Small fabrication shops weld frames and brackets in batches too small for a dedicated line, and their joints never lie quite where the drawing puts them. They need a six-axis arc welding robot, equipped with wire feeder, MIG torch and laser seam tracker, that stands on a pedestal between two work tables and serves both.

Dealers install and look after it with hand tools and a 250 kg hoist. Greasing and care of the tracker's optics must not mean dismantling the arm, and a power cut must not lose its calibration. It works two shifts indoors, among spatter, grinding dust and arc light.

The maker expects to sell 400 a year. It has machining, sheet metal, welding, painting and assembly shops, and buys castings, forgings, mouldings, extrusions, surface treatment, drives and electronics nearby. Works cost should stay under €11,000, without control cabinet and welding source.

| Need | Target or limit |
|---|---|
| Payload at the tool face | 6 kg, centred up to 100 mm out and 60 mm off axis |
| Reach, base axis to wrist centre | 1,400 mm |
| Speed | main axes 150°/s, wrist axes 400°/s, at least |
| Turn about the base | ±150° at least |
| Repeatability | ±0.1 mm |
| Mass, equipped, with mounting plate | 230 kg at most |
| Mounting plate | 425 mm square at most |
| Supply for motion | 220 V, 4 kW |
| After a control fault | no axis runs past its safe travel |
| Tracker's view | 40 to 60 mm ahead of the arc |
| Tool face | ISO 9409-1-40-4-M6 |
| Torch | 34 mm body, 18 mm neck |
| Wire reel | 270 × 103 mm, about 10 kg, ISO 544 bore |

---

**What 6 kg at 1,400 mm asks of each joint**

The worst static case is the arm stretched out level. The payload's centre then lies 100 mm beyond a tool face that I put 103 mm from the wrist centre. With the 60 mm offset, that is 212 mm from the wrist centre.

- J5 holds 6 × 9.81 × 0.212 = 12.5 N m, and about 13 N m with the wrist's own weight. J4 sees the same with the wrist bent.
- J6 holds 6 × 9.81 × 0.06 = 3.5 N m.
- J2 carries everything. I estimate 33 kg of lower arm at 0.3 m, 21 kg of elbow and feeder at 0.65 m, 8 kg of forearm and wrist at 1.03 m, and the payload at 1.455 m. That makes about 400 N m.
- J3 holds about 90 N m.

**Sharing out the reach**

J2 stands 160 mm ahead of the base axis. The lower arm is 615 mm long, and the wrist centre lies 612 mm ahead of J3 and 140 mm above it. Stretched, this gives 160 + 615 + 628 = 1,403 mm. With J2 over the base axis, the links would have to grow by 160 mm and J2's load with them.

The J3 drive could sit at the shoulder and work through a parallel link. Its 7.6 kg in the elbow costs J2 only 7.6 × 9.81 × 0.615 = 46 N m, less trouble than a second rod with its pivots. The drive goes in the elbow. The lower arm stands on one side only, so that the motors of J2 and J3 can lie on their joints' axes, behind the reducers.

**Torch hose outside, solid wrist**

A hollow wrist would lead the hose through J4 to J6, but needs large hollow reducers on all three. The cost target decides against it. The hose arches from feeder to torch in the open, and the controller has to keep it from winding round the wrist.

The feeder rides on the elbow, so that the hose crosses only the wrist axes. The full reel would add 10.3 × 9.81 × 0.65 = 66 N m to J2 there, so it stays on the turret and its wire comes through a loose liner.

**Three strong joints**

J1 to J3 get cycloidal reducers, geared about 105 to 1 in all, whose own angular contact bearings carry the links.

| Joint | Motor | Rated output | Static need |
|---|---|---|---|
| J1 | 1.8 kW, 6 N m | 490 N m | none |
| J2 | 1.8 kW, 6 N m | 535 N m | about 400 N m |
| J3 | 750 W, 2.4 N m | 210 N m | about 90 N m |

J3's reducer, rated at 245 N m, would be overloaded at J2. J1 works against inertia: about 50 kg m² stretched out, so 490 N m brings it to 175°/s in 50 × 3.05 / 490 = 0.3 s.

A motor on J1's axis would block the cables. It stands 98 mm behind the axis and drives a hollow reducer through a 31 to 100 tooth pair. The harness rises through a tube of 44 mm bore. In the tube and a free coil below it, 0.7 m of harness takes the turn: 170 / 0.7 = 243° a metre, in cable made for 360°.

**A wrist that fits between two cheeks**

J4 and J5 use 200 W motors with toothed belts and 50 to 1 strain wave units, rated at 24 and 16 N m on the joint. J5's motor lies across the forearm, 109 mm behind its axis.

For J6, a second belt and a bevel pair would keep the motor out of the wrist, at the price of more pieces and more play. A 100 W motor, 100 mm long, fits upright in the wrist body with its middle almost on J5, so it adds next to no moment. The body's corners swing at 69 mm, inside a fork root at 73 mm. J6's leads leave along J5's axis through a hollow journal, so that J5 twists them but doesn't bend them.

**Iron below, aluminium beyond the elbow**

Base and turret are grey iron: cheap, stiff and not lifted by any axis. The lower arm is ductile iron. In A356 its 24 kg casting would lose about 15 kg and spare J2 44 N m, but would bend about 2.4 times as far. J2 has the torque to spare, so iron wins on stiffness and price. Elbow, forearm and wrist are A356, since their weight counts at the end of J2's lever, and so are the thin covers.

At 400 a year, nine dies for the aluminium castings would not pay. Sand casting asks for draft, 2.5 mm of stock on machined faces, and cores that can be held. Walls are about 9 mm in the base's drum, 8 mm in the turret, 7 to 9 mm in the lower arm, 6 mm in the elbow and 4 mm in the covers. The feeder's box is bent from 1.5 mm steel; brackets, hubs and plates are milled, turned or laser-cut.

**Stops that can be replaced**

J1's turret lug meets a padded steel bar, 14 × 22 mm, in a slot of the base, which can be changed after a crash. J2 lands on two polyurethane buffers that screw in from outside. J3 has a steel block on the reducer's case and a dog with rubber pads in the arm. J4 has a pin and a padded block. Every joint's motor has a brake. J5 and J6 still need padded fixed stops, whose strength has to be worked out for a hit at full speed; J6 will then turn less than ±180° instead of ±360°. These stops aren't drawn in the model below, which can't be released until they are in.

**Seeing the seam beside a live torch**

The tracker's laser and camera meet 50 mm ahead of the arc. Its case is clamped to the torch neck over insulating shells, because the neck carries welding voltage. A steel blade stands between the arc and both windows. The optics are a bought module, which suits the cost target.

**Building and servicing it**

The arm is built upward: J1's reducer and the turret onto the base, then the J2 drive, lower arm, elbow with its drives and finished forearm. A dowel clocks each link on its reducer. Three eyebolts in the turret lift the arm onto its stand; at an estimated 197 kg equipped, it is within the dealers' 250 kg hoist.

J1 is greased at a nipple on the rear plate, J2 and J3 through plugs in the lower arm's open hubs. Old grease leaves at plugs on the far side of each reducer, with the covers on. J4 to J6 have no grease ports; whether their first filling lasts is to be tested, and if not, they need ports. Of two cells, either keeps the encoders' turn counts while the other is changed. Each tracker window comes out after two screws.

**Check against the brief**

| Target | Verdict |
|---|---|
| Payload 6 kg | Static torque met on every axis, tightest at J5, 13 of 16 N m; bearings and full-speed motion to be tested |
| Reach | Met, 1,403 of 1,400 mm |
| Speed | Main axes rated 175°/s or more, wrist 450°/s or more; to be tested loaded |
| Turn | Met, ±170° for ±150° |
| Repeatability | To be tested |
| Mass | To be weighed; estimated at 197 kg |
| Mounting plate | Met, 384 mm square, limit 425 mm |
| 4 kW | To be tested; motor ratings add up to 4.85 kW, and J2 alone can ask for 1,500 × 3.05 = 4.6 kW at peak torque and full speed, so the controller has to cap the sum |
| Control fault | Missed: J1 to J4 have stops, J5 and J6 only the controller's limits until theirs are added; that all six hold a hit at full speed has to be worked out |
| Tracker's view | Met, 50 mm, within 40 to 60 mm |
| Tool face, torch, reel | Met: ISO 9409-1-40-4-M6, clamps for a 34 mm body and 18 mm neck, 50 mm hub for the 270 × 103 mm reel; the tool face's recess is bored to the standard's full 6 mm, as one of 4 mm would hold longer centring spigots off the face, and leaves 3 mm of the flange under its edge |
| Care without dismantling | Met for the grease of J1 to J3 and the tracker's windows; grease life of J4 to J6 to be tested |
| Calibration after a power cut | Met, held by either cell |
| Two shifts in dust and spatter | Not shown: covers are bedded on sealant, but the seams have to be tested for dust and the reducers' life worked out |
| Cost | Not costed; prices have to be added up against €11,000; served by the solid wrist, iron lower arm, sand castings and bought optics |

Weak spots still open: hose drag eats into J5's 3 N m of margin and has to be measured; if it takes more, J5 needs a larger reducer. The outside hose can snag, so its path over both tables has to be checked. The tracker's windows have no air purge, so they will need changing; adding one would make that rarer. J3's stop pads can be reached only with the elbow off; the buyer has to be asked if that will do.

design.py (build123d, millimetres) builds the pieces and their assembly, and ends with product, the parts list, where each made piece names the folder of its shop programs. Its other words: bodies: what moves as one, the first standing still; joins: how the copies of a body hold; joints: a tree, each at 0 in the pose drawn; couples: gears, screws, belts and cables; cables: drawn only; order: each copy with the way it comes from, and how far; show: about six seconds of the product at work; stands: false if it is held, hung or bolted down; mounted: what a wall, door or bench holds; yearly: how many are made in a year; spec: the ratings, loads, sizes and flows of such a product; drives: what moves each axis; tools: tool points with their payload. Part 1 of 6:

FILE: design.py
"""Six-axis arc welding robot, 6 kg, 1,400 mm reach, with wire feeder, MIG torch and laser seam tracker."""

import math
from functools import cache
from typing import NamedTuple

from build123d import *


# ---------------------------------------------------------------- axes
SHOULDER_AHEAD, SHOULDER_HIGH = 160, 462  # J1 to J2
LOWER_ARM = 615  # J2 to J3
ELBOW_RISE = 140  # J3 to J4
FOREARM = 612  # J3 to the wrist centre, along J4
BASE_TURN, LEAN = 5, 5
SEAM = 1.5  # running gap between two links
STOCK = 2.5  # machining stock on castings
PLAY = 0.04  # comes off a pilot that enters an H7 bore
DRAFT, BLEND = 1.5, 6
EDGE_BREAK = 0.3  # of cut edges that a hand meets
SQUEEZE = 0.25  # of an O-ring's cord
PIN_PRESS, PIN_PLAY, PIN_SLOT = 0.03, 0.1, 1  # a dowel is pressed into one piece, and slides into the other; the second of a pair goes into a short slot


# ---------------------------------------------------------------- bought drives
class Servo(NamedTuple):
    frame: float
    corner: float  # across the cut corners
    length: float
    flange: float
    pilot: float
    pilot_high: float
    circle: float
    screw: float
    shaft: float
    shaft_long: float
    key: float
    brake: float
    encoder: float
    cap: float  # diameter of the encoder's cap
    end: float  # thread in the shaft's end


SERVO_130 = Servo(130, 160, 176, 12, 110, 5, 145, 8, 22, 45, 6, 38, 34, 90, 8)  # J1, J2
SERVO_80 = Servo(80, 104, 145, 8, 70, 3, 90, 6, 19, 35, 6, 38, 28, 66, 6)  # J3
SERVO_60 = Servo(60, 80, 95, 7, 50, 3, 70, 5, 14, 30, 5, 22, 24, 44, 5)  # J4, J5
SERVO_40 = Servo(40, 53, 100, 5, 30, 2.5, 46, 3, 8, 25, 3, 26, 22, 38, 3)  # J6


class Reducer(NamedTuple):
    """The flange seats on z = 0. The pilot and the input lie below it, the output face above."""
    d: float
    flange: float
    circle: float
    screws: int
    screw: float
    pilot: float
    pilot_deep: float
    body: float
    body_high: float
    out: float
    out_high: float
    out_circle: float
    out_screws: int
    out_screw: float
    bore: float
    pin_at: float  # radius of the dowel that clocks the link
    pin: tuple


J1_GEAR = Reducer(222, 20, 204, 8, 10, 182, 12, 182, 49, 150, 56, 120, 12, 10, 66, 60, (6, 16))  # cycloidal, hollow, size 50
J2_GEAR = Reducer(183, 18, 168, 16, 8, 152, 24, 152, 34, 124, 42, 96, 12, 10, 38, 52, (6, 16))  # cycloidal, size 60
J3_GEAR = Reducer(140, 14, 127, 12, 6, 114, 22, 114, 34, 92, 42, 70, 12, 8, 33, 40, (6, 16))  # cycloidal, size 25
J4_GEAR = Reducer(115, 9, 102, 12, 4, 90, 27.5, 90, 17, 76, 21, 57, 12, 4, 36, 33, (4, 10))  # strain wave, hollow, size 25
J5_GEAR = Reducer(79, 8, 71, 12, 3, 64, 6, 62, 16, 54, 10.5, 38, 8, 4, 11, 21, (3, 8))  # strain wave, size 17: its output lies on the pilot's side
J6_GEAR = Reducer(70, 8, 63, 8, 3, 38, 3, 54, 29, 46, 32, 40, 8, 3, 21, 18, (3, 8))  # strain wave, size 14
LINK_PINS, LINK_PRESS = {J1_GEAR: 8, J5_GEAR: 5, J6_GEAR: 4}, 0.015  # where no anvil reaches behind the output, its dowel is pressed so deep into the link, and slides into the output
J1_FACE_RING, HUB_RING, TUBE_RING, J1_MOTOR_RING = (96, 3), (48, 3), (51, 2), (112, 2)  # O-rings that close the grease rooms: bore, cord
GREASE_PLUG = (8, 1, 8)  # DIN 906: thread, pitch, length
J1_MODULE, J1_PINION_TEETH, J1_WHEEL_TEETH = 1.5, 31, 100
J1_MOTOR_BACK = J1_MODULE * (J1_PINION_TEETH + J1_WHEEL_TEETH) / 2
J1_BEARING = (60, 78, 10)  # carries the centre gear's wheel end
J2_SCREW_SEAL, J3_SCREW_SEAL = (8.7, 10.6, 14, 1), (6.7, 8.3, 11, 1)  # bonded seals: lip, inside and outside of the steel, thickness


class BeltDrive(NamedTuple):
    """Teeth of the reducer's pulley, the motor's pulley and the belt, and the sizes of the HTD section."""
    wheel: int
    pinion: int
    belt: int
    pitch: float
    back: float  # outside the pitch line
    land: float  # inside it


J4_TEETH, J5_TEETH = BeltDrive(32, 30, 54, 5, 1.17, 0.57), BeltDrive(35, 28, 104, 3, 0.85, 0.38)  # HTD 5M and 3M
BELT_WIDE, PULLEY_HUB, PULLEY_FLANGE, PULLEY_FACE = 9, 6.5, 1, 10.5
PULLEY_LONG = PULLEY_HUB + 2 * PULLEY_FLANGE + PULLEY_FACE


def pitch_radii(teeth):
    return [n * teeth.pitch / (2 * math.pi) for n in teeth[:2]]


def belt_span(teeth):
    """The distance of the two axes for that belt."""
    (r1, r2), span = pitch_radii(teeth), 100
    for _ in range(8):
        a = math.asin((r1 - r2) / span)
        span = (teeth.belt * teeth.pitch - r1 * (math.pi + 2 * a) - r2 * (math.pi - 2 * a)) / (2 * math.cos(a))
    return span


J4_SPAN, J5_SPAN = belt_span(J4_TEETH), belt_span(J5_TEETH)


# ---------------------------------------------------------------- stops inside J3 and J4
class Stop(NamedTuple):
    """A steel block under case screws of a reducer. The dog that meets it has its pin at that radius and angle of the turning link."""
    gear: Reducer
    half: float  # angle each way from its middle
    screws: int
    thick: float  # under the screw heads
    high: float
    pin: tuple
    pin_at: tuple
    pin_end: float  # over the reducer's seat, clear of the screw heads


J3_STOP = Stop(J3_GEAR, 37, 3, 25, 32, (8, 24), (64.5, 280), 35)  # meets at 92 degrees up and 82 down
J4_STOP = Stop(J4_GEAR, 21.3, 2, 4.5, 8.5, (8, 24), (52, 90), 13.5)  # at 151 each way
J3_STOP_AT, J4_STOP_AT, J4_STOP_PAD = 255, 270, (12, 8, 3)  # angles on the reducers; the pad's length, width and thickness
J3_GROOVE = (56, 72, 47)  # in the arm's hub, for block, dog and pads: radii, and its floor over the reducer's seat
J3_DOG, J3_DOG_HALF, J3_DOG_SCREWS, J3_DOG_HEADS = (57.8, 71.6), 18, 10, 6.5  # radii; angles of its ends and screws; depth of their counterbores
J3_PAD_ARC, J3_PAD_THICK, J3_PAD_LAYERS = 38, 12, 2  # on each end of the dog: 14 cm3 of polyurethane rubber, 95 Shore A, which the groove keeps from buckling

# ---------------------------------------------------------------- zero marks: the plates each side of a seam meet where that axis is mastered
ZERO_PLATE, WRIST_ZERO_PLATE, ZERO_THICK, TICK = (20, 8), (12, 5), 1, 0.3
J1_MARK, ARM_MARK, J4_MARK, J5_MARK, J6_MARK = -112, 180, 190, 180, -120  # angles about the axes
J6_INDEX, J6_NOTCH = (5, 6, 0.5), (3, 1)

# ---------------------------------------------------------------- base
STAND, STAND_THICK, STAND_HOLE = 384, 20, 300  # the top plate of a pedestal, whose welded column is left out
FOOT, FOOT_THICK, FOOT_CORNER = 376, 22, 42
ANCHOR_CIRCLE, ANCHOR_SKEW, ANCHOR_HOLE, BASE_PIN = 400, 6, 18, (12, 36)
DRUM_LOW, DRUM_TOP, DRUM_HIGH, DRUM_WALL = 340, 331, 240, 9
DECK_TOP, DECK_UNDER = 188, 168
BOX_WIDE, BOX_BACK, BOX_HIGH = 170, 192, 178  # connector box
WINDOW_WIDE, WINDOW_HIGH, PANEL_MIDDLE = 136, 112, 98
PANEL_WIDE, PANEL_HIGH, PANEL_THICK = 162, 140, 3
PANEL_SCREWS = [(x, z) for x in (-75, 75) for z in (-60, 0, 60)]
BOARD_SIZE, BOARD_AT, BOARD_PITCH, BOARD_LIFT = (110, 54), (0, -27), (100, 44), 17
CELL_ROWS, BATTERY_PLUGS, BATTERY_PLUGS_AT = (17, -1), [12 * k - 30 for k in range(6)], -22
TEST_BUTTON, TEST_LAMP, TEST_HOLE = (36, 2), (36, 16), 7  # on the board, each under a sealed cap in the lid
TEST_BUTTON_HIGH, TEST_PLUNGER = 5, (5, 0.6)  # the button cap's plunger: diameter, and gap over the button
CELL_WINDOW, BATTERY_LID, LID_THICK, LID_PITCH = (84, 38), (106, 50), 1.5, 95
LID_GASKET = (2, 1.4)  # closed-cell foam, free and squeezed
J1_INLET, NIPPLE_AT = (44.5, 120), (-61, -27)  # grease enters under the reducer, by a tube from the panel
J1_STOP_BAR, J1_STOP_PAD, STOP_PLAY, STOP_IN, STOP_FOOT, STOP_SCREW = (14, 22, 80), (22, 22, 4), 0.3, 168, 186, 203  # key steel, DIN 6880
POST_WIDE, POST_TOP = 72, 222
TUBE_D, TUBE_BORE, TUBE_FLANGE, TUBE_CIRCLE, TUBE_TOP = 50, 44, (76, 6), 65, 305  # cable tube
HARNESS_BLOCK, BLOCK_PITCH, BLOCK_AT, BLOCK_PAD = (74, 24, 58), 58, 116, 158  # holds the harness under the deck, a turn before the tube
WELL_FLOOR, WELL_CIRCLE = DECK_TOP + STOCK - 8, 270  # four holes in the well take the fixture's screws, and are plugged
DRAIN, DRAIN_LONG, DRAINS_AT = 6, 21, (50, 130)  # the well drains outward through the drum, clear of the connectors
EARTH_AT = (0, 47)  # under the deck


class Socket(NamedTuple):
    at: tuple
    flange: float
    pitch: float
    hole: float
    contacts: tuple  # circles, counts and diameters
    male: bool
    key: float  # angle


POWER_SOCKET = Socket((-38, 29), 57.2, 44.5, 50, ((7, 2, 2.4), (18, 10, 1.6), (29, 16, 1.6), (40, 22, 1.6)), True, 90)  # shell size 32
SIGNAL_SOCKET = Socket((40, 30), 44, 35, 36, ((12, 8, 1.6), (24, 16, 1.6)), False, 10)  # shell size 24

# ---------------------------------------------------------------- turret
TURRET_UNDER, DISC_D, DISC_UNDER, DISC_TOP = 241, 332, 273, 285
DOG_WIDE, DOG_OUT, DOG_TOP = 34, 188, 266
NECK_TOP, NECK_WALL = 400, 8
# z, left, right, front, back, front radius, back radius
NECK = [(274, -126, 138, -156, 128, 112, 100), (286, -108, 124, -147, 170, 96, 56), (298, -92, 113, -142, 182, 78, 28), (328, -81, 106, -148, 184, 56, 22),
        (358, -79, 104, -178, 184, 40, 22), (382, -78, 103, -210, 184, 30, 22), (NECK_TOP + 2 * STOCK, -78, 102, -229, 184, 26, 22)]
GEAR_ROOM, GEAR_ROOM_TOP, TURRET_DECK, J1_MOTOR_SEAT = 162, 286, 298, 312
J1_WHEEL_LOW, J1_WHEEL_WIDE = 266, 15
SEAL_BOSS, CLAMP_BOSS = 92, (60, 323)  # over the J1 bearing and seal; round the harness clamp: diameter and top
HATCH = (-68, 90, -22, 167, 20)  # left, right, front, back, radius
HOOD, HOOD_HIGH = (-77, 101, -48, 180, 22), 95
HOOD_SCREWS = [(x, y) for x in (-65, 89) for y in (-37, 169)]
JOINT_FACE = -80  # x of the faces that carry the J2 and J3 reducers
SHOULDER_D, SHOULDER_END, SHOULDER_WALL = 198, 108, 8
MOTOR_FACE, BULKHEAD = -5, 21  # of the J2 and J3 motors
SHOULDER_DOME = (194, 182, 138, 56, 78, 176, 5, 26)  # diameters at foot, shoulder and crown; heights; screw circle, screw, scallop
ELBOW_DOME = (153, 147, 118, 27, 42, 132, 4, 18)
COVER_WALL = 4
CONDUIT_D = 38
TURRET_OUTLET = (-96, 24, 348)  # boss of the conduit
J2_BLOCK = (-134, -92, 273)  # outer face, front and foot of the stop block under the hub
BUFFER, BUFFER_HIGH, BUFFER_PLATE, BUFFER_STUD, BUFFER_X = 40, 30, 2, 20, -110  # both stops of J2, changed from outside: 35 cm3 of polyurethane each
BUFFER_R, BUFFER_ANGLE, J2_BACK_STOP = 126, -38, 73  # the back buffer's face about J2, and the lean at which the arm's lug meets it
FRONT_BUFFER, FRONT_BUFFER_LEAN = (36, -140.5), 56  # its seat from J2, on the block's nose: the arm's front edge meets it at 153 degrees
EYE_THREAD, EYE_SEAT = (12, 22), 32  # for three eyebolts DIN 580 M12: in this pose the robot hangs level on a sling with three legs
EYE_BOSS, SIDE_EYE = (38, 163), (146, -15, 299)  # a boss on each side of the disc: width and reach, and its thread's place
FRONT_EYE = (-15.5, -117, 548)  # over the J2 bulkhead
J1_OUTLET, OUTLET_BOSS = (186, 300, 63.5), 24  # grease: y, z and length from the back
BARREL_OUTLET, J2_OUTLET, J3_OUTLET = -39, 45, -45  # x and angles on the barrels
TURRET_HOLES = [(x, y) for x in (-140, 140) for y in (-46, 46)]  # take the fixture's screws, and are plugged
SPOOL_PAD, SPOOL_SCREWS = 114, [(70, 335), (110, 335), (90, 372)]

# ---------------------------------------------------------------- lower arm
ARM_FACE = JOINT_FACE - SEAM
ARM_PARTING = -92
# x, rise of the face toward J3, hub radii at J2 and J3, half widths at J2 and J3
ARM_INNER = [(ARM_PARTING, 0, 99.5, 78.7, 67, 52), (-85, 0, 99.2, 78.4, 65, 50), (ARM_FACE + STOCK, 0, 98.8, 78, 58, 43)]
ARM_OUTER = [(ARM_PARTING, 0, 99.5, 78.7, 67, 52), (-110, 0, 99, 78.2, 66.4, 51.4), (-130, 0, 98, 77, 65.4, 50.4), (-140, 1, 94.5, 71, 59, 45.5),
             (-152, 3, 89, 65.5, 52, 42), (-168, 7, 86.5, 63.5, 50, 40.5), (-182, 10, 85, 62, 48, 39), (-188, 10, 81, 58.5, 42, 33)]
ARM_BLEND, ARM_WALL, ARM_INSIDE = 130, 7, -84
ARM_FLANK = 9  # the side walls of the spine, through which the hubs feed the beam as it freezes
ARM_HOLE, ARM_HOLES = 8, [(y, z) for y in (-20, 20) for z in (140, 505)]  # for the fixture
ARM_TIES, TIE_HALF = (265, 365), 21  # holes for the ties of the two conduits
LUG = (146, 112, -145)  # J2 stop lug on the back of the hub: reach, ramp, outer face
POCKET_FLOOR, POCKETS, CONDUIT_SLOT = -138, (148, 104), (54, 165, 130)  # slot: width, reach from J2 and from J3
ARM_EARTH_AT = (63, -54)  # radius and angle on the floor of the lower pocket

# ---------------------------------------------------------------- elbow
ELBOW_D, ELBOW_END, ELBOW_WALL = 157, 110, 6
NOSE, ELBOW_BACK = -146, 40
# y, left, right, bottom, top (from J4), left radius, right radius
HEAD = [(NOSE - STOCK, -64, 64, -65, 65, 60, 60), (-130, -64, 70, -65, 65.5, 58, 56), (-108, -63, 93, -63, 66, 48, 54), (-80, -61, 98, -61, 67, 36, 50),
        (-10, -60, 100, -61, 67, 28, 32), (ELBOW_BACK + STOCK, -59, 100, -61, 66, 26, 24)]
ELBOW_NECK = [(2, -46, 62, -73, 36, 16, 16), (50, -44, 61, -84, 36, 16, 16), (104, -43, 60, -97, 36, 16, 16)]
J4_SEAT, J4_BULKHEAD, J4_PLATE_SEAT, J4_PLATE_PITCH = -129, -99, -70, 78
FIXTURE_CIRCLE = 98  # two holes in the J3 bulkhead take the fixture's screws, and are plugged
ELBOW_INLET, INLET_D = (-78, -52, ELBOW_RISE - 6), 78
FEEDER_PAD, FEEDER_PAD_SCREWS = ELBOW_RISE + 75, (-72, -32)
ELBOW_COVER, ELBOW_COVER_HIGH = (-58, 99, -63, 58, 25), 24
ELBOW_COVER_SCREWS = [(x, z) for x in (-43, 84) for z in (-50, 45)]
MOTOR_PLATE, BELT_TAKE_UP = 5, 2
GUARD_SEAT, GUARD_THICK, GUARD_R, GUARD_FLAT_AT, GUARD_PITCH = -74, 1.5, 50, 24, 80  # the belt guard about J4, cut off toward the motor
COUPLER_POST, COUPLER_PLATE = (5, 70, 8, 8), 2  # two standoffs carry the couplers' plate on the guard: thread, length, stud, across the flats
COUPLER_LONG, COUPLER_COLLAR, COUPLER_NUT, COUPLER_R, COUPLER_ANGLES = 44, 10, 3, 40, (227, 195, 165, 133)  # of the wrist's leads, round J4
POWER_COUPLER, ENCODER_COUPLER, COUPLER_KEYS = 12, 10, {"A": 90, "B": 210}  # threads of pitch 1
LINER_D, LINER_BORE, LINER_END = 27, 23, -70  # through J4 and the guard
LEAD_R, LEAD_ANGLES = 5, (315, 225, 135, 45)  # of the wrist's leads in the gland and the liner

# ---------------------------------------------------------------- forearm, from the wrist centre
HUB_D, HUB_THICK, HUB_CIRCLE, HUB_STEP, HUB_SPIGOT = 126, 15, 108, 22.5, 72
FOREARM_END, FOREARM_FLANGE = FOREARM + NOSE - 1 - HUB_THICK, 10
# y, left, right, bottom, top, left radius, right radius
TUBE = [(FOREARM_END - 4, -47, 47, -47, 47, 45, 45), (FOREARM_END - 30, -45, 45, -45, 45, 43, 43), (290, -44.5, 44.5, -44.5, 44.5, 42.5, 42.5), (225, -45, 45, -44.5, 44.5, 42, 42),
        (185, -50, 48, -44.5, 44.5, 34, 34), (150, -58, 52, -44.5, 44.5, 20, 20)]
FORK_NEAR, FORK_FAR, FORK_GAP, FORK_ROOT, FORK_BACK = -66, 55, 35, 73, 160
FORK_HALF, CHEEK_R, FORK_RIM = 40, 49, 7
J5_SEAT, J5_PLATE_SEAT, CABLE_FLOOR = -42, -46, 42
J5_PLATE_SCREWS = [(y, side * z) for y, z in ((-44, 24), (36.5, 18)) for side in (-1, 1)]  # from the motor's axis, all clear of the belt
COVER_SCREWS = [(-44.5, 0), *[(y, z) for y in (78, 146) for z in (-36.5, 36.5)]]
COVER_FLANGE, COVER_STEP, COVER_BOSS = 4, (37, 10), (28, 24, 112, 19.5)  # boss: radius, half width, length, height
CABLE_BOSS = (36, 30, 118, 24)  # the same on the far cheek, where the J6 leads bend onto the axis
WRIST_CLAMP, WRIST_CLAMP_AT = 4.5, 21  # grips those leads in the bore behind the bearing: length and x
BEARING, BEARING_FLOAT, BEARING_PRESS, SEAT_GAP = (40, 52, 7), 0.7, 0.01, 0.6
SEAT_FLANGE, SEAT_PILOT, SEAT_CIRCLE, SEAT_BORE = 72, 56, 64, 32

# ---------------------------------------------------------------- wrist and tool, from the wrist centre
WRIST_HALF, WRIST_DEEP, WRIST_TOP, WRIST_UNDER = FORK_GAP - SEAM, 34.5, 62, -54
WRIST_ROOM, WRIST_SPIGOT, SPIGOT_HIGH = 24.5, 58, 3
WRIST_PLATE, WRIST_SCREWS = 8, [(x, y) for x in (-27, 27) for y in (-28, 28)]
J6_SEAT = WRIST_UNDER - WRIST_PLATE
FLANGE_D, FLANGE_THICK, FLANGE_CIRCLE, FLANGE_RECESS, FLANGE_PIN, FLANGE_PILOT = 54, 9, 40, 25, 6, (49.98, 6)  # ISO 9409-1-40-4-M6, with its pilot of 50 h8
FLANGE_FACE = J6_SEAT - J6_GEAR.out_high - FLANGE_THICK
ADAPTER_D, ADAPTER_THICK = 56, 14
BRACKET_TOP = FLANGE_FACE - ADAPTER_THICK
BRACKET_WIDE, BRACKET_THICK, BRACKET_TAIL, BRACKET_FRONT, BRACKET_LEG, BRACKET_FOOT = 40, 13, 27, -87, 9, -228
TORCH_AHEAD, TORCH_GRIP, TORCH_NECK, TORCH_BEND, TORCH_BEND_R = 109, 34, 18, 28, 50
TORCH_TOP, SENSOR_TOP, BELLOWS_TOP, HOLDER_TOP, NECK_START, NECK_KNEE = -183, -245, -277, -313, -332, -359
FERRULE_AT, NOZZLE_AT, TIP_AT, STICK_OUT = 22, 40, 109, 15  # along the neck's straight end
HOSE_D, HOSE_CUFF, HOSE_RIB, HOSE_NUT = 36, (39, 29), 4.5, (33, 20)
CLAMP_WIDE, CLAMP_LUG, CLAMP_FRONT, CLAMP_TOP, CLAMP_HIGH, CLAMP_SLIT = 42, 24, -138, -186, 39, 2
CLAMP_SCREWS, CLAMP_PINCH = [(x, z) for x in (-16, 16) for z in (-11, 11)], [(-132, z) for z in (-11, 11)]
CLAMP_PINS, CLAMP_PIN = [(-16, 0), (16, 0)], (4, 12)
NECK_CLAMP_TOP, NECK_CLAMP_HIGH, NECK_CLAMP_DEEP, NECK_CLAMP_GAP, NECK_PITCH, NECK_SCREWS_LOW = -334, 25, 24.5, 2, 32, 6
NECK_CAP_THICK, NECK_CAP_HIGH, CAP_SLOT = 15, 42, 17  # the slot runs so many degrees each way round the other screw
NECK_SHELL = (22, 40, 4)  # insulates the tracker from the live neck and its holder: diameter, collar, and its skirt past the clamp
SHIELD_TAB, SHIELD_THICK, SHIELD_SCREWS = (8, 35, 12.5), 2, [(13, 0), (23, 0)]  # left, right, half height
SHIELD_BLADE, SHIELD_HOLE, SHIELD_SLOT = [(22, 12.5, 2), (40, -105, 2), (17, -105, 2), (5, -45)], (2.5, [(29, -92)]), (3, 6, (12, -47))  # between the arc and both windows
TRACKER_LEFT, TRACKER_FRONT, TRACKER_DEEP, TRACKER_FOOT, TRACKER_WALL, TRACKER_FACE, TRACKER_LID = 53, -104, 32, -361, 6, 5, 2
TRACKER = [(0, 0), (62, 0), (78, 80), (73, 92), (0, 92)]
TRACKER_SCREWS = [(-90, -6.5), (-90, 6.5)]  # y, and z from the middle of the neck clamp
TRACKER_LID_SCREWS, OPTICS_SCREWS = [(3.5, 3.5), (59, 3.5), (70.5, 88.5), (3.5, 88.5)], [(16, 68), (56, 68)]
TRACKER_EYES, TRACKER_WINDOW, WINDOW_RING, TRACKER_PLUG = [(20, 22), (44, 22)], (14, 2), (11, 1.5), 25  # laser and camera
WINDOW_HOLDER, HOLDER_THICK, HOLDER_SCREWS = (10, 54, 12, 32, 3), 1.5, [(32, 16.5), (32, 27.5)]
LOOK_AHEAD = 50  # both eyes look at the seam so far ahead of the arc


# ---------------------------------------------------------------- wire feed
class Gland(NamedTuple):
    d: float
    thread: float
    across: float
    collar: float
    high: float
    neck: float
    seal: float
    bore: float
    nut: tuple  # across the flats, height


GLAND = Gland(25, 9, 30, 7.2, 30, 25.8, 21.6, 17, (32, 6))
GLAND_WALL, WELD_CABLE, SUPPLY_SLEEVE = 2, 14, 14  # a gland's nut is drawn for that wall
RAIL, RAIL_WALL, RAIL_FRONT, RAIL_LONG = 40, 3, -106, 108
FEEDER_BOLTS = [(0, -94), (0, -10)]
FEEDER_LEFT, FEEDER_RIGHT, FEEDER_FRONT, FEEDER_BACK, FEEDER_HIGH, SHEET, FEEDER_LIP = -41, 112, -156, 59, 168, 1.5, 14
FEEDER_FLOOR = FEEDER_PAD + RAIL
FEEDER_SCREWS = [(y, z) for y in (FEEDER_FRONT + 8.5, FEEDER_BACK - 8.5) for z in (22, 150)]
WIRE_X, WIRE_HIGH, GAS_HIGH, WIRE_HOLE, GAS_HOLE, SPARE_HOLES = 54, 99, 53, 40, 30, [(-2, 104), (-2, 87)]
FLOOR_PLATE, CLINCH_HOLE = 3, 4.2
WELD_GLAND_AT, SUPPLY_GLAND_AT = (10, 60), (WIRE_X, GAS_HIGH)  # in the back wall
FEED_UNIT_SCREWS, FEED_ROLL = [(x, y) for x in (38, 96) for y in (-110, 10)], (-50, 30)  # roll: y, diameter
SPOOL_AT, SPOOL_D, SPOOL_WIDE, SPOOL_ARM = (145, 497), 270, 103, 5
SPOOL_BORE, DRIVE_HOLE, DRIVE_AT = 50.5, 10, 44.5  # ISO 544, at their least
REEL_FLANGE, REEL_CORE, WIRE_D = 4, 190, 238
SPINDLE_COLLAR, SPINDLE_CIRCLE, AXLE, AXLE_FLATS, BRAKE_THREAD = (64, 4), 18, (30, 64), (20, 17, 73), (16, 31)  # diameters and ends
FRICTION_DISC, REEL_HUB, HUB_FLANGE, BRAKE_ROOM, BRAKE_WASHER = 2, 50, (104, 5), (42, 67), (40, 2)
BRAKE_SPRING = (28, 2.8, 2.5, 22.5, 16)  # outside, wire, active coils, free and fitted length: 100 N, which brakes with 1.8 N m
REEL_AT = SPINDLE_COLLAR[1] + FRICTION_DISC + HUB_FLANGE[1]
GUIDE_UP, GUIDE_LEAN, GUIDE_WIDE, GUIDE_HOLE = 190, 15, 40, 16.5
GUIDE_BACK, GUIDE_AT = (REEL_CORE + WIRE_D) / 4, SPOOL_ARM + REEL_AT + SPOOL_WIDE / 2  # on the tangent of the middle layer, and midway between the reel's flanges

# ================================================================ ways of drawing
WAYS = {"+X": (1, 0, 0), "-X": (-1, 0, 0), "+Y": (0, 1, 0), "-Y": (0, -1, 0), "+Z": (0, 0, 1), "-Z": (0, 0, -1)}
UP = (Align.CENTER, Align.CENTER, Align.MIN)
PITCH = {2: 0.4, 2.5: 0.45, 3: 0.5, 4: 0.7, 5: 0.8, 6: 1, 8: 1.25, 10: 1.5, 12: 1.75, 16: 2}
CLEAR = {2.5: 2.9, 3: 3.4, 4: 4.5, 5: 5.5, 6: 6.6, 8: 9, 10: 11}
TAP_DRILL = {2.5: 2.05, 3: 2.5, 4: 3.3, 5: 4.2, 6: 5, 8: 6.8, 10: 8.5, 12: 10.2, 16: 14}


def face(way, x=0, y=0, z=0):
    """A face through that point, looking that way. Its first axis is x, or y where it looks along x."""
    return Plane((x, y, z), x_dir=(0, 1, 0) if way[1] == "X" else (1, 0, 0), z_dir=WAYS[way])


def polar(r, angle):
    return r * math.cos(math.radians(angle)), r * math.sin(math.radians(angle))


def ring(circle, count, first=None):
    """A bolt circle, with its holes half a step off the axes unless the first one's angle is given."""
    return [polar(circle / 2, (180 / count if first is None else first) + k * 360 / count) for k in range(count)]


def grid(across, along, at=(0, 0)):
    return [(at[0] + i * across / 2, at[1] + j * along / 2) for i in (-1, 1) for j in (-1, 1)]


def outline(*corners):
    """A flat shape through corners (u, v), or (u, v, radius) where they are rounded."""
    points, path = [Vector(c[0], c[1]) for c in corners], []
    for k, (c, p) in enumerate(zip(corners, points)):
        a, b = (points[k - 1] - p).normalized(), (points[(k + 1) % len(points)] - p).normalized()
        r, half = c[2] if len(c) > 2 else 0, math.radians(a.get_angle(b)) / 2
        path.append([p + a * (r / math.tan(half)), p + (a + b).normalized() * (r / math.sin(half) - r), p + b * (r / math.tan(half))] if r else [p])
    edges = []
    for here, there in zip(path, path[1:] + path[:1]):
        if len(here) > 1:
            edges.append(Edge.make_three_point_arc(*here))
        edges.append(Edge.make_line(here[-1], there[0]))
    shape = Face(Wire(edges))
    return shape if shape.normal_at().Z > 0 else -shape


def rectangle(u0, u1, v0, v1, r=0):
    return outline((u0, v0, r), (u1, v0, r), (u1, v1, r), (u0, v1, r))


def disc(d, at=(0, 0)):
    return Face(Wire.make_circle(d / 2, Plane((*at, 0))))


def keyhole(r, half, length, corner, blend):
    """A round head on the origin with a tail along the first axis."""
    with BuildSketch() as shape:
        Circle(r)
        add(outline((0, -half), (length, -half, corner), (length, half, corner), (0, half)))
        fillet([v for v in shape.vertices() if abs(math.hypot(v.X, v.Y) - r) < 0.01 and v.X > 0], blend)
    return shape.face()


def turned(*corners, on=Plane.XY):
    """A round body about the plane's normal, from corners (radius, height) or (radius, height, fillet)."""
    return on * Solid.revolve(Plane.XZ * outline(*corners), 360, Axis.Z)


def chamfered(*corners):
    """The profile of a turned piece; a third figure at a corner is its chamfer."""
    points, profile = [Vector(c[0], c[1]) for c in corners], []
    for k, (c, p) in enumerate(zip(corners, points)):
        sides = [p + (q - p).normalized() * c[2] for q in (points[k - 1], points[(k + 1) % len(points)])] if len(c) > 2 else [p]
        profile += [(round(q.X, 4), round(q.Y, 4)) for q in sides]
    return profile


def folded(*corners, thick, radius):
    """The section of a sheet whose outer face runs through the corners, with every bend to the left."""
    points = [Vector(*c) for c in corners]
    normals = [(b - a).normalized().rotate(Axis.Z, 90) for a, b in zip(points, points[1:])]
    inner = [p + (m + n) * (thick / (1 + m.dot(n))) for p, m, n in zip(points, normals[:1] + normals, normals + normals[-1:])]
    bend = lambda row, r: [(p.X, p.Y, r if 0 < k < len(row) - 1 else 0) for k, p in enumerate(row)]
    return outline(*bend(points, radius + thick), *bend(inner[::-1], radius))


def slot(d, long, at):
    a, r = long / 2, d / 2
    return Pos(*at) * Face(Wire([edge for k in (1, -1) for edge in (Edge.make_line((-k * a, -k * r), (k * a, -k * r)), Edge.make_three_point_arc((k * a, -k * r), (k * (a + r), 0), (k * a, k * r)))]))


def sector(inner, outer, start, end):
    arc = lambda r, a, b: Edge.make_three_point_arc(polar(r, a), polar(r, (a + b) / 2), polar(r, b))
    return Face(Wire([Edge.make_line(polar(inner, start), polar(outer, start)), arc(outer, start, end), Edge.make_line(polar(outer, end), polar(inner, end)), arc(inner, end, start)]))


def outward(on, r, angle, z=0):
    """A face that looks away from the plane's normal, at that radius, angle and height. Its second axis runs along the normal."""
    return Plane(on.location * Rot(0, 0, angle) * face("+X", r, 0, z).location)


def teeth_outline(module, teeth, backlash=0):
    """An involute spur gear of 20 degrees, with a tooth on the first axis."""
    r, pressure = module * teeth / 2, math.radians(20)
    base, root, tip, round_off = r * math.cos(pressure), r - 1.25 * module, r + module, 0.3 * module
    involute = lambda a: math.tan(a) - a
    half = lambda at: math.degrees((math.pi * module / 2 - backlash) / (2 * r) + involute(pressure) - involute(math.acos(min(base / at, 1))))
    flank = [root + round_off + k * (tip - root - round_off) / 4 for k in range(5)]
    foot, edges = half(flank[0]) + math.degrees(round_off / root), []
    for k in range(teeth):
        a, b = k * 360 / teeth, (k + 1) * 360 / teeth
        edges += [Edge.make_line(polar(root, a - foot), polar(flank[0], a - half(flank[0]))), Edge.make_spline([polar(q, a - half(q)) for q in flank]),
                  Edge.make_three_point_arc(polar(tip, a - half(tip)), polar(tip, a), polar(tip, a + half(tip))), Edge.make_spline([polar(q, a + half(q)) for q in flank[::-1]]),
                  Edge.make_line(polar(flank[0], a + half(flank[0])), polar(root, a + foot)), Edge.make_three_point_arc(polar(root, a + foot), polar(root, (a + b) / 2), polar(root, b - foot))]
    return Face(Wire(edges))


def rod(d, low, high, on=Plane.XY, at=(0, 0)):
    return on * Solid.make_cylinder(d / 2, high - low, Plane((*at, low)))


def cone(d, low, high, on=Plane.XY, at=(0, 0), draft=DRAFT):
    """A boss that is d across at its top, with draft."""
    return on * Solid.make_cone(d / 2 + (high - low) * math.tan(math.radians(draft)), d / 2, high - low, Plane((*at, low)))


def prism(shape, low, high, on=Plane.XY):
    return on * Solid.extrude(Pos(0, 0, low) * shape, (0, 0, high - low))


def tapered(shape, high, on=Plane.XY, draft=DRAFT, edge=0):
    """A drafted pad on the plane, its top edge rounded."""
    with BuildPart() as pad:
        extrude(shape, amount=high, dir=(0, 0, 1), taper=draft)
        if edge:
            fillet(pad.edges().group_by(Axis.Z)[-1], edge)
    return on * pad.solid()


def even(rows, count):
    """Rows at even steps, on curves that pass through the given ones and never overshoot them."""
    steps = [math.hypot(b[0] - a[0], max(abs(v - u) for u, v in zip(a[1:5], b[1:5]))) for a, b in zip(rows, rows[1:])]
    rates = [[(v - u) / h for u, v in zip(a, b)] for a, b, h in zip(rows, rows[1:], steps)]
    slopes = [rates[0], *([2 * p * q / (p + q) if p * q > 0 else 0 for p, q in zip(a, b)] for a, b in zip(rates, rates[1:])), rates[-1]]
    out = []
    for i in range(count):
        s, k = i * sum(steps) / (count - 1), 0
        while k < len(steps) - 1 and s > steps[k]:
            s, k = s - steps[k], k + 1
        t, h = s / steps[k], steps[k]
        out.append([(1 + 2 * t) * (1 - t) ** 2 * a + t * (1 - t) ** 2 * h * p + t * t * (3 - 2 * t) * b + t * t * (t - 1) * h * q for a, b, p, q in zip(rows[k], rows[k + 1], slopes[k], slopes[k + 1])])
    return out


def section(left, right, low, high, r1, r2, along, parting):
    """A rounded box whose sides lean in from the parting plane. Along z the radii are those of front and back, along y of left and right."""
    a, b, c, d = (r1, r1, r2, r2) if along == "Z" else (r1, r2, r2, r1)
    lean = math.tan(math.radians(2 if along == "Y" else 3))
    if parting == "X":
        return outline((left, low - left * lean, a), (0, low), (right, low + right * lean, b), (right, high - right * lean, c), (0, high), (left, high + left * lean, d))
    return outline((left - low * lean, low, a), (right + low * lean, low, b), (right, 0), (right - high * lean, high, c), (left + high * lean, high, d), (left, 0))


def flowing(rows, along, parting="X", wall=0, count=12, lift=0):
    """A smooth body through rows of sections; with a wall, the room inside it."""
    wires = []
    for at, left, right, low, high, r1, r2 in even(rows, count):
        plane = face("+Z", z=at) if along == "Z" else face("-Y", y=at, z=lift)
        wires.append((plane * section(left + wall, right - wall, low + wall, high - wall, r1 - wall, r2 - wall, along, parting)).outer_wire())
    return Solid.make_loft(wires)


# ---------------------------------------------------------------- machined features
class Facing(NamedTuple):
    """All that stands over the face within the shape is taken off."""
    name: str
    face: Plane
    shape: Face
    over: float = 8


class Pocket(NamedTuple):
    name: str
    face: Plane
    shape: Face
    depth: float
    over: float = 0


class Seat(NamedTuple):
    """A round step. A fit is H7 and has a lead-in at the depth given as its mouth, unless that lies over the face."""
    name: str
    face: Plane
    d: float
    depth: float
    at: tuple = (0, 0)
    over: float = 0
    mouth: float = None


class Groove(NamedTuple):
    """A ring between two radii, in the floor of a step that is so deep."""
    name: str
    face: Plane
    inner: float
    outer: float
    depth: float
    step: float


class LeadIn(NamedTuple):
    """The chamfer of a fit that is bored from its other end, in line with another."""
    name: str
    face: Plane
    d: float
    at: tuple = (0, 0)
    mouth: float = 0


class Holes(NamedTuple):
    """Drilled, tapped or reamed to that depth; head is the diameter and depth of a counterbore, which may start over the face."""
    name: str
    face: Plane
    points: list
    d: float
    depth: float
    how: str = "drill"
    through: bool = True
    head: tuple = None
    over: float = 0
    fine: float = None  # the pitch, where it isn't the coarse one
    reach: float = None  # how far the tap drill goes on, to open a passage


LEAD_IN = 0.5


def tapped(name, on, points, d, depth, through=False, fine=None):
    return Holes(name, on, points, d, depth, "tap", through, fine=fine)


def tap_drill(cut):
    return cut.d - cut.fine if cut.fine else TAP_DRILL[cut.d]


def ring_depth(o_ring):
    return round((1 - SQUEEZE) * o_ring[1], 1)


def ring_seat(name, on, o_ring):
    """The recess whose wall holds an O-ring between two faces."""
    return Seat(name, on, o_ring[0] + 2 * o_ring[1], ring_depth(o_ring))


def grease_ports(name, on, points, wall):
    return tapped(name, on, points, GREASE_PLUG[0], wall, True, GREASE_PLUG[1])


def clocking_hole(gear, on):
    d, long = gear.pin
    size = (d - LINK_PRESS, LINK_PINS[gear], "ream") if gear in LINK_PINS else (d + PIN_PLAY, (long + d + 1) / 2)
    return Holes("clocking hole", on, [(gear.pin_at, 0)], *size, through=False)


def pin_in_output(gear):
    return gear.pin[1] - LINK_PINS.get(gear, gear.pin[1] / 2)


def pressed_pins(name, on, points, pin, depth):
    return Holes(name, on, points, pin[0] - PIN_PRESS, depth, "ream")


class Mark(NamedTuple):
    """A zero plate in a recess at the edge of a face that looks into a seam."""
    face: Plane
    r: float
    angle: float
    plate: tuple = ZERO_PLATE
    run_out: float = 3.2

    def seat(self):
        half = self.plate[0] / 2 + self.run_out
        return Pocket("zero plate seat", self.face, Rot(0, 0, self.angle) * rectangle(self.r, self.r + 2 * self.run_out + 2, -half, half, self.run_out), self.plate[1], 1)

    def place(self):
        return outward(self.face, self.r, self.angle, -self.plate[1] / 2).location


def machine(cuts):
    """Takes the features off the part that is being built."""
    for cut in cuts:
        if isinstance(cut, Facing):
            tools = [prism(cut.shape, 0, cut.over, cut.face)]
        elif isinstance(cut, Pocket):
            tools = [prism(cut.shape, -cut.depth, cut.over, cut.face)]
        elif isinstance(cut, Groove):
            tools = [turned((cut.inner, -cut.depth), (cut.outer, -cut.depth), (cut.outer, -cut.step), (cut.inner, -cut.step), on=cut.face)]
        elif isinstance(cut, LeadIn):
            tools = [cut.face * turned((0, -2 * LEAD_IN), (cut.d / 2 - LEAD_IN, -2 * LEAD_IN), (cut.d / 2 + LEAD_IN, 0), (0, 0))]
        elif isinstance(cut, Seat):
            r = cut.d / 2
            rim = [(r, cut.over)] if cut.mouth is None else [(r, -cut.mouth - LEAD_IN), (r + LEAD_IN, -cut.mouth)]
            tools = [cut.face * Pos(*cut.at) * turned((0, -cut.depth), (r, -cut.depth), *rim, (0, rim[-1][1]))]
        else:
            r, steps = cut.d / 2, [(0, -cut.depth)]
            if cut.how == "tap" and not cut.through:
                bottom = -(cut.reach or cut.depth + 2 * PITCH[cut.d])
                steps = [(0, bottom), (tap_drill(cut) / 2, bottom), (tap_drill(cut) / 2, -cut.depth)]
            rim = [(r, -cut.head[1]), (cut.head[0] / 2, -cut.head[1]), (cut.head[0] / 2, cut.over)] if cut.head else [(r, cut.over)]
            hole = turned(*steps, (r, -cut.depth), *rim, (0, cut.over))
            tools = [cut.face * Pos(*p) * hole for p in cut.points]
        add(tools, mode=Mode.SUBTRACT)


def machined(blank, cuts):
    with BuildPart() as piece:
        add(blank)
        machine(cuts)
    return piece.part


# ================================================================ base
J1_FOOT = TURRET_UNDER - J1_GEAR.out_high  # the reducer stands on its output, and its case turns with the turret
PANEL_FACE = face("+Y", y=BOX_BACK, z=PANEL_MIDDLE)
ANCHORS = ring(ANCHOR_CIRCLE, 4, 45 + ANCHOR_SKEW)
BASE_PINS = [(x, -y) for x, y in ANCHORS[::2]]  # two of the four pin holes, across from each other
STOP_OUT, BLOCK_SCREWS_AT = STOP_IN + J1_STOP_BAR[1], [(BLOCK_AT + side * BLOCK_PITCH / 2, 0) for side in (-1, 1)]
BASE_MARK = Mark(face("+Z", z=DRUM_HIGH), DRUM_TOP / 2 - 1, J1_MARK)


@cache
def base_body():
    top, deck = DRUM_HIGH + STOCK, DECK_TOP + STOCK
    low, high, floor = DRUM_LOW / 2, DRUM_TOP / 2, Plane.XY.offset(-STOCK)
    with BuildPart() as base:
        add(tapered(rectangle(-FOOT / 2, FOOT / 2, -FOOT / 2, FOOT / 2, FOOT_CORNER), FOOT_THICK + STOCK, floor, 2, 4))
        add(turned((0, 5), (low + 10, 5), (low + 10, FOOT_THICK), (low, FOOT_THICK, 8), (high, top), (0, top)))
        add(tapered(rectangle(-BOX_WIDE / 2 - 4, BOX_WIDE / 2 + 4, 100, BOX_BACK + 5, 8), BOX_HIGH + STOCK, floor, 1.1, 3))
        add(tapered(rectangle(-POST_WIDE / 2, POST_WIDE / 2, high - 14, STOP_OUT + 1, 8), POST_TOP - BOX_HIGH + 6, Plane.XY.offset(BOX_HIGH - 6), edge=3))  # post of the J1 stop
        add(turned((0, deck), (J1_GEAR.out / 2 + 12, deck), (J1_GEAR.out / 2 + 20, WELL_FLOOR), (high - DRUM_WALL - 1, WELL_FLOOR, 8), (high - DRUM_WALL + 1, top), (0, top)), mode=Mode.SUBTRACT)
    return base.solid()


@cache
def base_core():
    low, under, floor = DRUM_LOW / 2, DECK_UNDER - STOCK, Plane.XY.offset(-STOCK)
    with BuildPart() as room:
        add(turned((0, -STOCK), (low - DRUM_WALL + 1, -STOCK), (low - DRUM_WALL - 4, under + 3, 8), (J1_GEAR.out / 2 + 8, under + 3), (J1_GEAR.out / 2 + 4, under), (0, under)))
        add(tapered(rectangle(-WINDOW_WIDE / 2 - 6, WINDOW_WIDE / 2 + 6, 60, BOX_BACK - 6, 10), under - 2, floor, DRAFT, 6))
        add(rod(TUBE_D - 7, under, DECK_TOP + STOCK))
        add(tapered(rectangle(J1_GEAR.out / 2 + 2, low + 10, -18, 18, 6), DECK_UNDER + 4 - BLOCK_PAD, face("-Z", z=DECK_UNDER + 4), edge=2), mode=Mode.SUBTRACT)  # pad of the harness block
    return room.solid()


@cache
def base_casting():
    return (base_body() - base_core()).solid()

BASE_CUTS = [
    Facing("mounting face", face("-Z"), rectangle(-FOOT / 2 - 2, FOOT / 2 + 2, -BOX_BACK - 8, FOOT / 2 + 2)),
    Seat("face for the reducer screws", face("-Z", z=DECK_UNDER), J1_GEAR.out, 0, over=STOCK + 1),
    ring_seat("seat of the cable tube's O-ring", face("-Z", z=DECK_UNDER), TUBE_RING),
    Facing("rim", face("+Z", z=DRUM_HIGH), rectangle(-170, 170, -170, 196)),
    Seat("deck", face("+Z", z=DECK_TOP), J1_GEAR.out + 40, 0, over=STOCK + 1),
    Seat("reducer register", face("+Z", z=DECK_TOP), J1_GEAR.out, DECK_TOP - J1_FOOT, mouth=0),
    ring_seat("seat of the reducer's O-ring", face("+Z", z=J1_FOOT), J1_FACE_RING),
    Seat("cable tube bore", face("+Z", z=J1_FOOT), TUBE_D, J1_FOOT - DECK_UNDER + 1, mouth=ring_depth(J1_FACE_RING)),
    Holes("reducer screws", face("+Z", z=J1_FOOT), ring(J1_GEAR.out_circle, J1_GEAR.out_screws), CLEAR[10], J1_FOOT - DECK_UNDER),
    tapped("cable tube screws", face("-Z", z=DECK_UNDER), ring(TUBE_CIRCLE, 3, -90), 5, 8.5),
    tapped("earth screw", face("-Z", z=DECK_UNDER), [(EARTH_AT[0], -EARTH_AT[1])], 5, 8.5),
    grease_ports("grease inlet", face("-Z", z=DECK_UNDER), [polar(J1_INLET[0], -J1_INLET[1])], J1_FOOT - DECK_UNDER - ring_depth(J1_FACE_RING)),
    clocking_hole(J1_GEAR, face("+Z", z=J1_FOOT)),
    BASE_MARK.seat(),
    Holes("anchor holes", face("-Z"), [(x, -y) for x, y in ANCHORS], ANCHOR_HOLE, FOOT_THICK),
    Holes("pin holes", face("-Z"), ANCHORS[:2] + ANCHORS[3:], BASE_PIN[0], FOOT_THICK, "ream"),
    Pocket("pin slot", face("-Z"), Rot(0, 0, 225 + ANCHOR_SKEW) * slot(BASE_PIN[0] + PLAY, PIN_SLOT, (ANCHOR_CIRCLE / 2, 0)), FOOT_THICK + 0.5),
    Facing("panel face", PANEL_FACE, rectangle(-BOX_WIDE / 2 - 6, BOX_WIDE / 2 + 6, -BOX_HIGH + PANEL_MIDDLE - 2, PANEL_MIDDLE + 2)),
    Pocket("window", PANEL_FACE, rectangle(-WINDOW_WIDE / 2, WINDOW_WIDE / 2, -WINDOW_HIGH / 2, WINDOW_HIGH / 2, 9), 14),
    tapped("panel screws", PANEL_FACE, PANEL_SCREWS, 4, 9),
    Pocket("slot of the stop bar", face("+Y", y=STOP_IN, z=STOP_FOOT), Rot(0, 0, 90) * slot(J1_STOP_BAR[0] + STOP_PLAY, POST_TOP - STOP_FOOT + 2, ((STOP_FOOT - POST_TOP) / 2 - 1, 0)), 0, J1_STOP_BAR[1] + 2),
    tapped("stop screw", face("+Y", y=STOP_IN, z=STOP_SCREW), [(0, 0)], 6, 12, True),
]
BLOCK_THREADS = tapped("harness block screws", face("-Z", z=BLOCK_PAD), BLOCK_SCREWS_AT, 6, 14)
BASE_HOLES = grease_ports("fixture holes", face("+Z", z=WELL_FLOOR), ring(WELL_CIRCLE, 4), WELL_FLOOR - DECK_UNDER)
BASE_DRAINS = [Holes("drain", outward(Plane.XY, DRUM_TOP / 2 + 1, angle, WELL_FLOOR + DRAIN / 2 + 0.3), [(0, 0)], DRAIN, DRAIN_LONG, over=0.5) for angle in DRAINS_AT]


def make_base():
    return machined(base_casting(), [BASE_HOLES, *BASE_DRAINS, *BASE_CUTS, BLOCK_THREADS])


# ================================================================ turret
J2_AXIS = face("+X", 0, -SHOULDER_AHEAD, SHOULDER_HIGH)
J1_MOTOR_FACE = face("+Z", 0, J1_MOTOR_BACK, J1_MOTOR_SEAT)
BUFFER_FACES = [Plane(J2_AXIS.location * seat * Rot(-90 - DRAFT, 0, 0))  # on the block's drafted slopes
                for seat in (Rot(0, 0, BUFFER_ANGLE) * Pos(BUFFER_R, -BUFFER_HIGH, BUFFER_X), Pos(*FRONT_BUFFER, BUFFER_X) * Rot(0, 0, FRONT_BUFFER_LEAN))]
EYE_FACES = [*[face("+Z", side * SIDE_EYE[0], *SIDE_EYE[1:]) for side in (-1, 1)], face("+Z", *FRONT_EYE)]
J1_SEAL, J2_SEAL, J3_SEAL = (TUBE_D, 68, 8), (35, 52, 7), (30, 47, 7)  # shaft, bore, width
J1_BEARING_DEEP = J1_BEARING[2] + 0.5  # its outer ring floats
J1_SEAL_TOP = GEAR_ROOM_TOP + J1_BEARING_DEEP + J1_SEAL[2] + 0.5
CONDUIT_HOLE, CONDUIT_SCREWS = 40, ring(64, 6, 0)
WEEP = 28  # a notch under the J2 and J3 motors lets out what passes the shaft seal
TURRET_MARKS = [Mark(face("-Z", z=TURRET_UNDER), BASE_MARK.r, -J1_MARK), Mark(face("-X", JOINT_FACE, -SHOULDER_AHEAD, SHOULDER_HIGH), SHOULDER_D / 2 - 2, ARM_MARK)]


def barrel(d, end, axis):
    """The housing of a joint's reducer and motor, with draft to both ends."""
    slope = math.tan(math.radians(1.1))
    return turned((0, JOINT_FACE - STOCK), (d / 2 + (JOINT_FACE - STOCK) * slope + 0.5, JOINT_FACE - STOCK), (d / 2 + 0.5, 0), (d / 2 + 0.5 - (end + STOCK) * slope, end + STOCK), (0, end + STOCK), on=axis)


def barrel_room(d, wall, end, dome, axis):
    """The motor's room in a barrel, less the bosses for the dome's screws."""
    with BuildPart() as room:
        add(turned((0, MOTOR_FACE + STOCK), (d / 2 - wall - 1, MOTOR_FACE + STOCK, 5), (d / 2 - wall - 1, end + STOCK), (0, end + STOCK), on=axis))
        add([axis * Pos(*p) * turned((0, end - 24), (9, end - 24, 6), (9, end + 5), (0, end + 5)) for p in ring(dome[5], 4, 0)], mode=Mode.SUBTRACT)
    return room.solid()


def reducer_room(gear, d, axis):
    """The reducer's bore, and the grease room behind it."""
    r, mouth, floor, wide = gear.pilot / 2 - STOCK, JOINT_FACE - STOCK, MOTOR_FACE - BULKHEAD - STOCK, d / 2 - 12
    return turned((0, mouth), (r, mouth), (r, JOINT_FACE + gear.pilot_deep + 2), (wide, JOINT_FACE + gear.pilot_deep + 6, 5), (wide, floor, 5), (0, floor), on=axis)


def barrel_outlet(d, axis, angle):
    """The old grease leaves the room behind a reducer through the barrel's wall."""
    return grease_ports("grease outlet", outward(axis, d / 2 - 0.5, angle, BARREL_OUTLET), [(0, 0)], 12)._replace(over=0.5)


def barrel_cuts(gear, motor, seal, d, end, dome, y, z):
    """The seats of a cycloidal reducer, its seal, its motor and the dome, all on one axis."""
    front, back, rim = face("-X", JOINT_FACE, y, z), face("+X", MOTOR_FACE, y, z), face("+X", end, y, z)
    inner, half = face("-X", MOTOR_FACE - BULKHEAD, y, z), motor.frame / 2 + 2
    return [
        Facing("reducer face", front, disc(d + 6), STOCK + 1),
        Seat("reducer bore", front, gear.pilot, gear.pilot_deep + 4, mouth=0),
        Seat("face round the seal", inner, seal[1] + 8, 0, over=STOCK + 1),
        Seat("seal bore", inner, seal[1], seal[2] + 0.5, mouth=0),
        Seat("shaft hole", inner, seal[0] + 6, BULKHEAD),
        tapped("reducer screws", front, ring(gear.circle, gear.screws), gear.screw, 2 * gear.screw + 3),
        Facing("dome face", rim, disc(d + 4), STOCK + 1),
        Pocket("motor face", back, rectangle(-half, half, -half, half, (half * math.sqrt(2) - motor.corner / 2 - 2) // 0.42), 0, STOCK + 2),
        tapped("motor screws", back, ring(motor.circle, 4), motor.screw, motor.screw + 8),
        Seat("motor register", back, motor.pilot, motor.pilot_high + 1, mouth=0),
        Seat("weep notch", back, WEEP, motor.pilot_high + 1, (0, -motor.pilot / 2 - 2), STOCK + 2),
        tapped("dome screws", rim, ring(dome[5], 4, 0), dome[6], 2 * dome[6] + 1),
    ]


def eye_boss(way, root, long, y, seat):
    """A pad along x, with stock over the seat of an eyebolt."""
    half, deep = EYE_BOSS[0] / 2, 13
    top = seat + STOCK + (long - half) * math.tan(math.radians(DRAFT))
    return tapered(rectangle(-half, half, -deep, deep, 6), long, face(way, root, y, top - deep), edge=2)


@cache
def turret_body():
    under, r = TURRET_UNDER - STOCK, DISC_D / 2
    (x, front, foot), root = J2_BLOCK, -60
    near, far, nose, brow = (seat.from_local_coords((side * (BUFFER / 2 + 6), (BUFFER_X - root) / math.cos(math.radians(DRAFT)))) for seat in BUFFER_FACES for side in (-1, 1))
    block = outline((front, -foot, 4), (front, -DISC_TOP - 9, 5), *[(p.Y, -p.Z, 6) for p in (nose, brow, near, far)], (far.Y, -foot, 6))
    with BuildPart() as turret:
        add(turned((0, under), (r, under), (r, DISC_TOP, 5), (0, DISC_TOP + 7)))
        add(flowing(NECK, "Z", count=14))
        for side in (-1, 1):
            split(bisect_by=Plane((0, 0, NECK_TOP + 2 * STOCK - 0.4), z_dir=(side * math.tan(math.radians(1.1)), 0, 1)), keep=Keep.BOTTOM)
        add(barrel(SHOULDER_D, SHOULDER_END, J2_AXIS))
        for way, sign in (("+X", 1), ("-X", -1)):  # J1 stop dog, and the boss of the J1 grease outlet
            add(tapered(rectangle(-DOG_OUT, -r + 8, *sorted((sign * (under + 0.5), sign * DOG_TOP)), 2), DOG_WIDE / 2, face(way), edge=1.5))
            add(tapered(rectangle(r - 8, J1_OUTLET[0], -OUTLET_BOSS / 2, OUTLET_BOSS / 2, 4), OUTLET_BOSS / 2, face(way, z=J1_OUTLET[1]), edge=2))
            add(eye_boss(way, sign * 70, EYE_BOSS[1] - 70, *SIDE_EYE[1:]))  # runs in to the neck, so that it draws
            add(eye_boss(way, 0, sign * FRONT_EYE[0] + EYE_BOSS[0] / 2 + 1, *FRONT_EYE[1:]))
        add(tapered(block, root - x, face("-X", root), edge=2))  # J2 stop block
        add(cone(INLET_D - 2, 0, -TURRET_OUTLET[0] + STOCK - 60, face("-X", -60, *TURRET_OUTLET[1:]), draft=4))
        add(tapered(rectangle(54, 126, 319, 388, 12), SPOOL_PAD + STOCK - 96, face("+X", 96), 3))
    return turret.solid()


@cache
def turret_cores():
    """The room for motors and cables, the rooms under the disc, and the J2 reducer's bore."""
    under, r = TURRET_UNDER - STOCK, DISC_D / 2
    half = SERVO_130.frame / 2 + 1
    with BuildPart() as room:
        add(flowing(NECK, "Z", wall=NECK_WALL, count=14))
        add(prism(rectangle(-200, 200, -300, 300), TURRET_DECK + STOCK, NECK_TOP - 12), mode=Mode.INTERSECT)
        add(rod(SHOULDER_D - 2, -100, MOTOR_FACE + STOCK + 1, J2_AXIS), mode=Mode.SUBTRACT)
        add(prism(rectangle(-half - 20, half, J1_MOTOR_BACK - half, 200, 10), TURRET_DECK, J1_MOTOR_SEAT + STOCK), mode=Mode.SUBTRACT)  # motor pad
        add(prism(rectangle(94, 120, 50, 130, 6), 316, 392), mode=Mode.SUBTRACT)  # boss behind the spool arm
        add(cone(SEAL_BOSS, TURRET_DECK, J1_MOTOR_SEAT + STOCK), mode=Mode.SUBTRACT)
        add(prism(rectangle(*HATCH), J1_MOTOR_SEAT + STOCK, NECK_TOP + 2 * STOCK))
        add(cone(CLAMP_BOSS[0], J1_MOTOR_SEAT, CLAMP_BOSS[1]), mode=Mode.SUBTRACT)
        add(barrel_room(SHOULDER_D, SHOULDER_WALL, SHOULDER_END, SHOULDER_DOME, J2_AXIS))
    with BuildPart() as gears:
        add(turned((J1_GEAR.d / 2 + 4, under), (r - 8, under), (r - 8, DISC_UNDER, 6), (J1_GEAR.d / 2 + 4, DISC_UNDER, 6)))
        add(rod(70, under, DISC_TOP, at=(0, J1_MOTOR_BACK)), mode=Mode.SUBTRACT)  # wall round the pinion
        add(turned((0, under), (GEAR_ROOM / 2, under), (GEAR_ROOM / 2, GEAR_ROOM_TOP, 3), (0, GEAR_ROOM_TOP)))
        add(turned((0, under), (J1_SEAL[1] / 2 - STOCK, under), (J1_SEAL[1] / 2 - STOCK, J1_SEAL_TOP - STOCK, 3), (0, J1_SEAL_TOP - STOCK)))
    return room.part, gears.part, reducer_room(J2_GEAR, SHOULDER_D, J2_AXIS)


def conduit_cuts(on, wall):
    return [
        Facing("conduit face", on, disc(INLET_D + 6), STOCK + 1),
        Seat("conduit hole", on, CONDUIT_HOLE, wall),
        tapped("conduit screws", on, CONDUIT_SCREWS, 4, 9),
    ]


TURRET_CUTS = [
    Facing("underside", face("-Z", z=TURRET_UNDER), disc(2 * DOG_OUT + 6)),
    Seat("J1 reducer bore", face("-Z", z=TURRET_UNDER), J1_GEAR.pilot, J1_GEAR.pilot_deep + 1, mouth=0),
    tapped("J1 reducer screws", face("-Z", z=TURRET_UNDER), ring(J1_GEAR.circle, J1_GEAR.screws), J1_GEAR.screw, 22),
    Pocket("hood face", face("+Z", z=NECK_TOP), rectangle(-92, 116, HOOD[2] - 3, 192, 11), 0, 2 * STOCK + 1),
    Pocket("J1 motor face", face("+Z", z=J1_MOTOR_SEAT), rectangle(-67, 67, J1_MOTOR_BACK - 67, J1_MOTOR_BACK + 67, 30), 0, STOCK + 1),
    ring_seat("seat of the J1 motor's O-ring", J1_MOTOR_FACE, J1_MOTOR_RING),
    Seat("J1 motor register", J1_MOTOR_FACE, SERVO_130.pilot, SERVO_130.pilot_high + 1, mouth=ring_depth(J1_MOTOR_RING)),
    Seat("pinion room", J1_MOTOR_FACE, 54, J1_MOTOR_SEAT - TURRET_UNDER - J1_GEAR.pilot_deep),
    Seat("J1 bearing bore", face("-Z", z=GEAR_ROOM_TOP), J1_BEARING[1], J1_BEARING_DEEP, mouth=0),
    Seat("J1 seal bore", face("-Z", z=GEAR_ROOM_TOP), J1_SEAL[1], J1_SEAL_TOP - GEAR_ROOM_TOP, mouth=J1_BEARING_DEEP),
    Seat("cable tube hole", face("-Z", z=GEAR_ROOM_TOP), TUBE_D + 4, TUBE_TOP + 1.5 - GEAR_ROOM_TOP),
    Seat("harness clamp bore", face("-Z", z=GEAR_ROOM_TOP), TUBE_BORE, CLAMP_BOSS[1] + 0.5 - GEAR_ROOM_TOP),
    grease_ports("fixture holes", face("-Z", z=DISC_UNDER), TURRET_HOLES, DISC_TOP + 2 - DISC_UNDER),
    *[Seat("seat of an eyebolt", seat, EYE_SEAT, 0, over=12) for seat in EYE_FACES],
    tapped("J1 motor screws", J1_MOTOR_FACE, ring(SERVO_130.circle, 4), SERVO_130.screw, 15),
    tapped("hood screws", face("+Z", z=NECK_TOP), HOOD_SCREWS, 5, 9),
    *barrel_cuts(J2_GEAR, SERVO_130, J2_SEAL, SHOULDER_D, SHOULDER_END, SHOULDER_DOME, -SHOULDER_AHEAD, SHOULDER_HIGH),
    *conduit_cuts(face("-X", *TURRET_OUTLET), 28),
    Facing("spool arm pad", face("+X", SPOOL_PAD), rectangle(50, 130, 315, 392), STOCK + 1),
    tapped("spool arm screws", face("+X", SPOOL_PAD), SPOOL_SCREWS, 8, 13),
    *[mark.seat() for mark in TURRET_MARKS],
]
TURRET_PORTS = [
    Holes("J1 grease outlet", face("+Y", 0, *J1_OUTLET[:2]), [(0, 0)], GREASE_PLUG[0], 10, "tap", False, over=0.5, fine=GREASE_PLUG[1], reach=J1_OUTLET[2]),
    barrel_outlet(SHOULDER_D, J2_AXIS, J2_OUTLET),
]
BUFFER_THREADS = [tapped("buffer stud", seat, [(0, 0)], 8, BUFFER_STUD + 2) for seat in BUFFER_FACES]
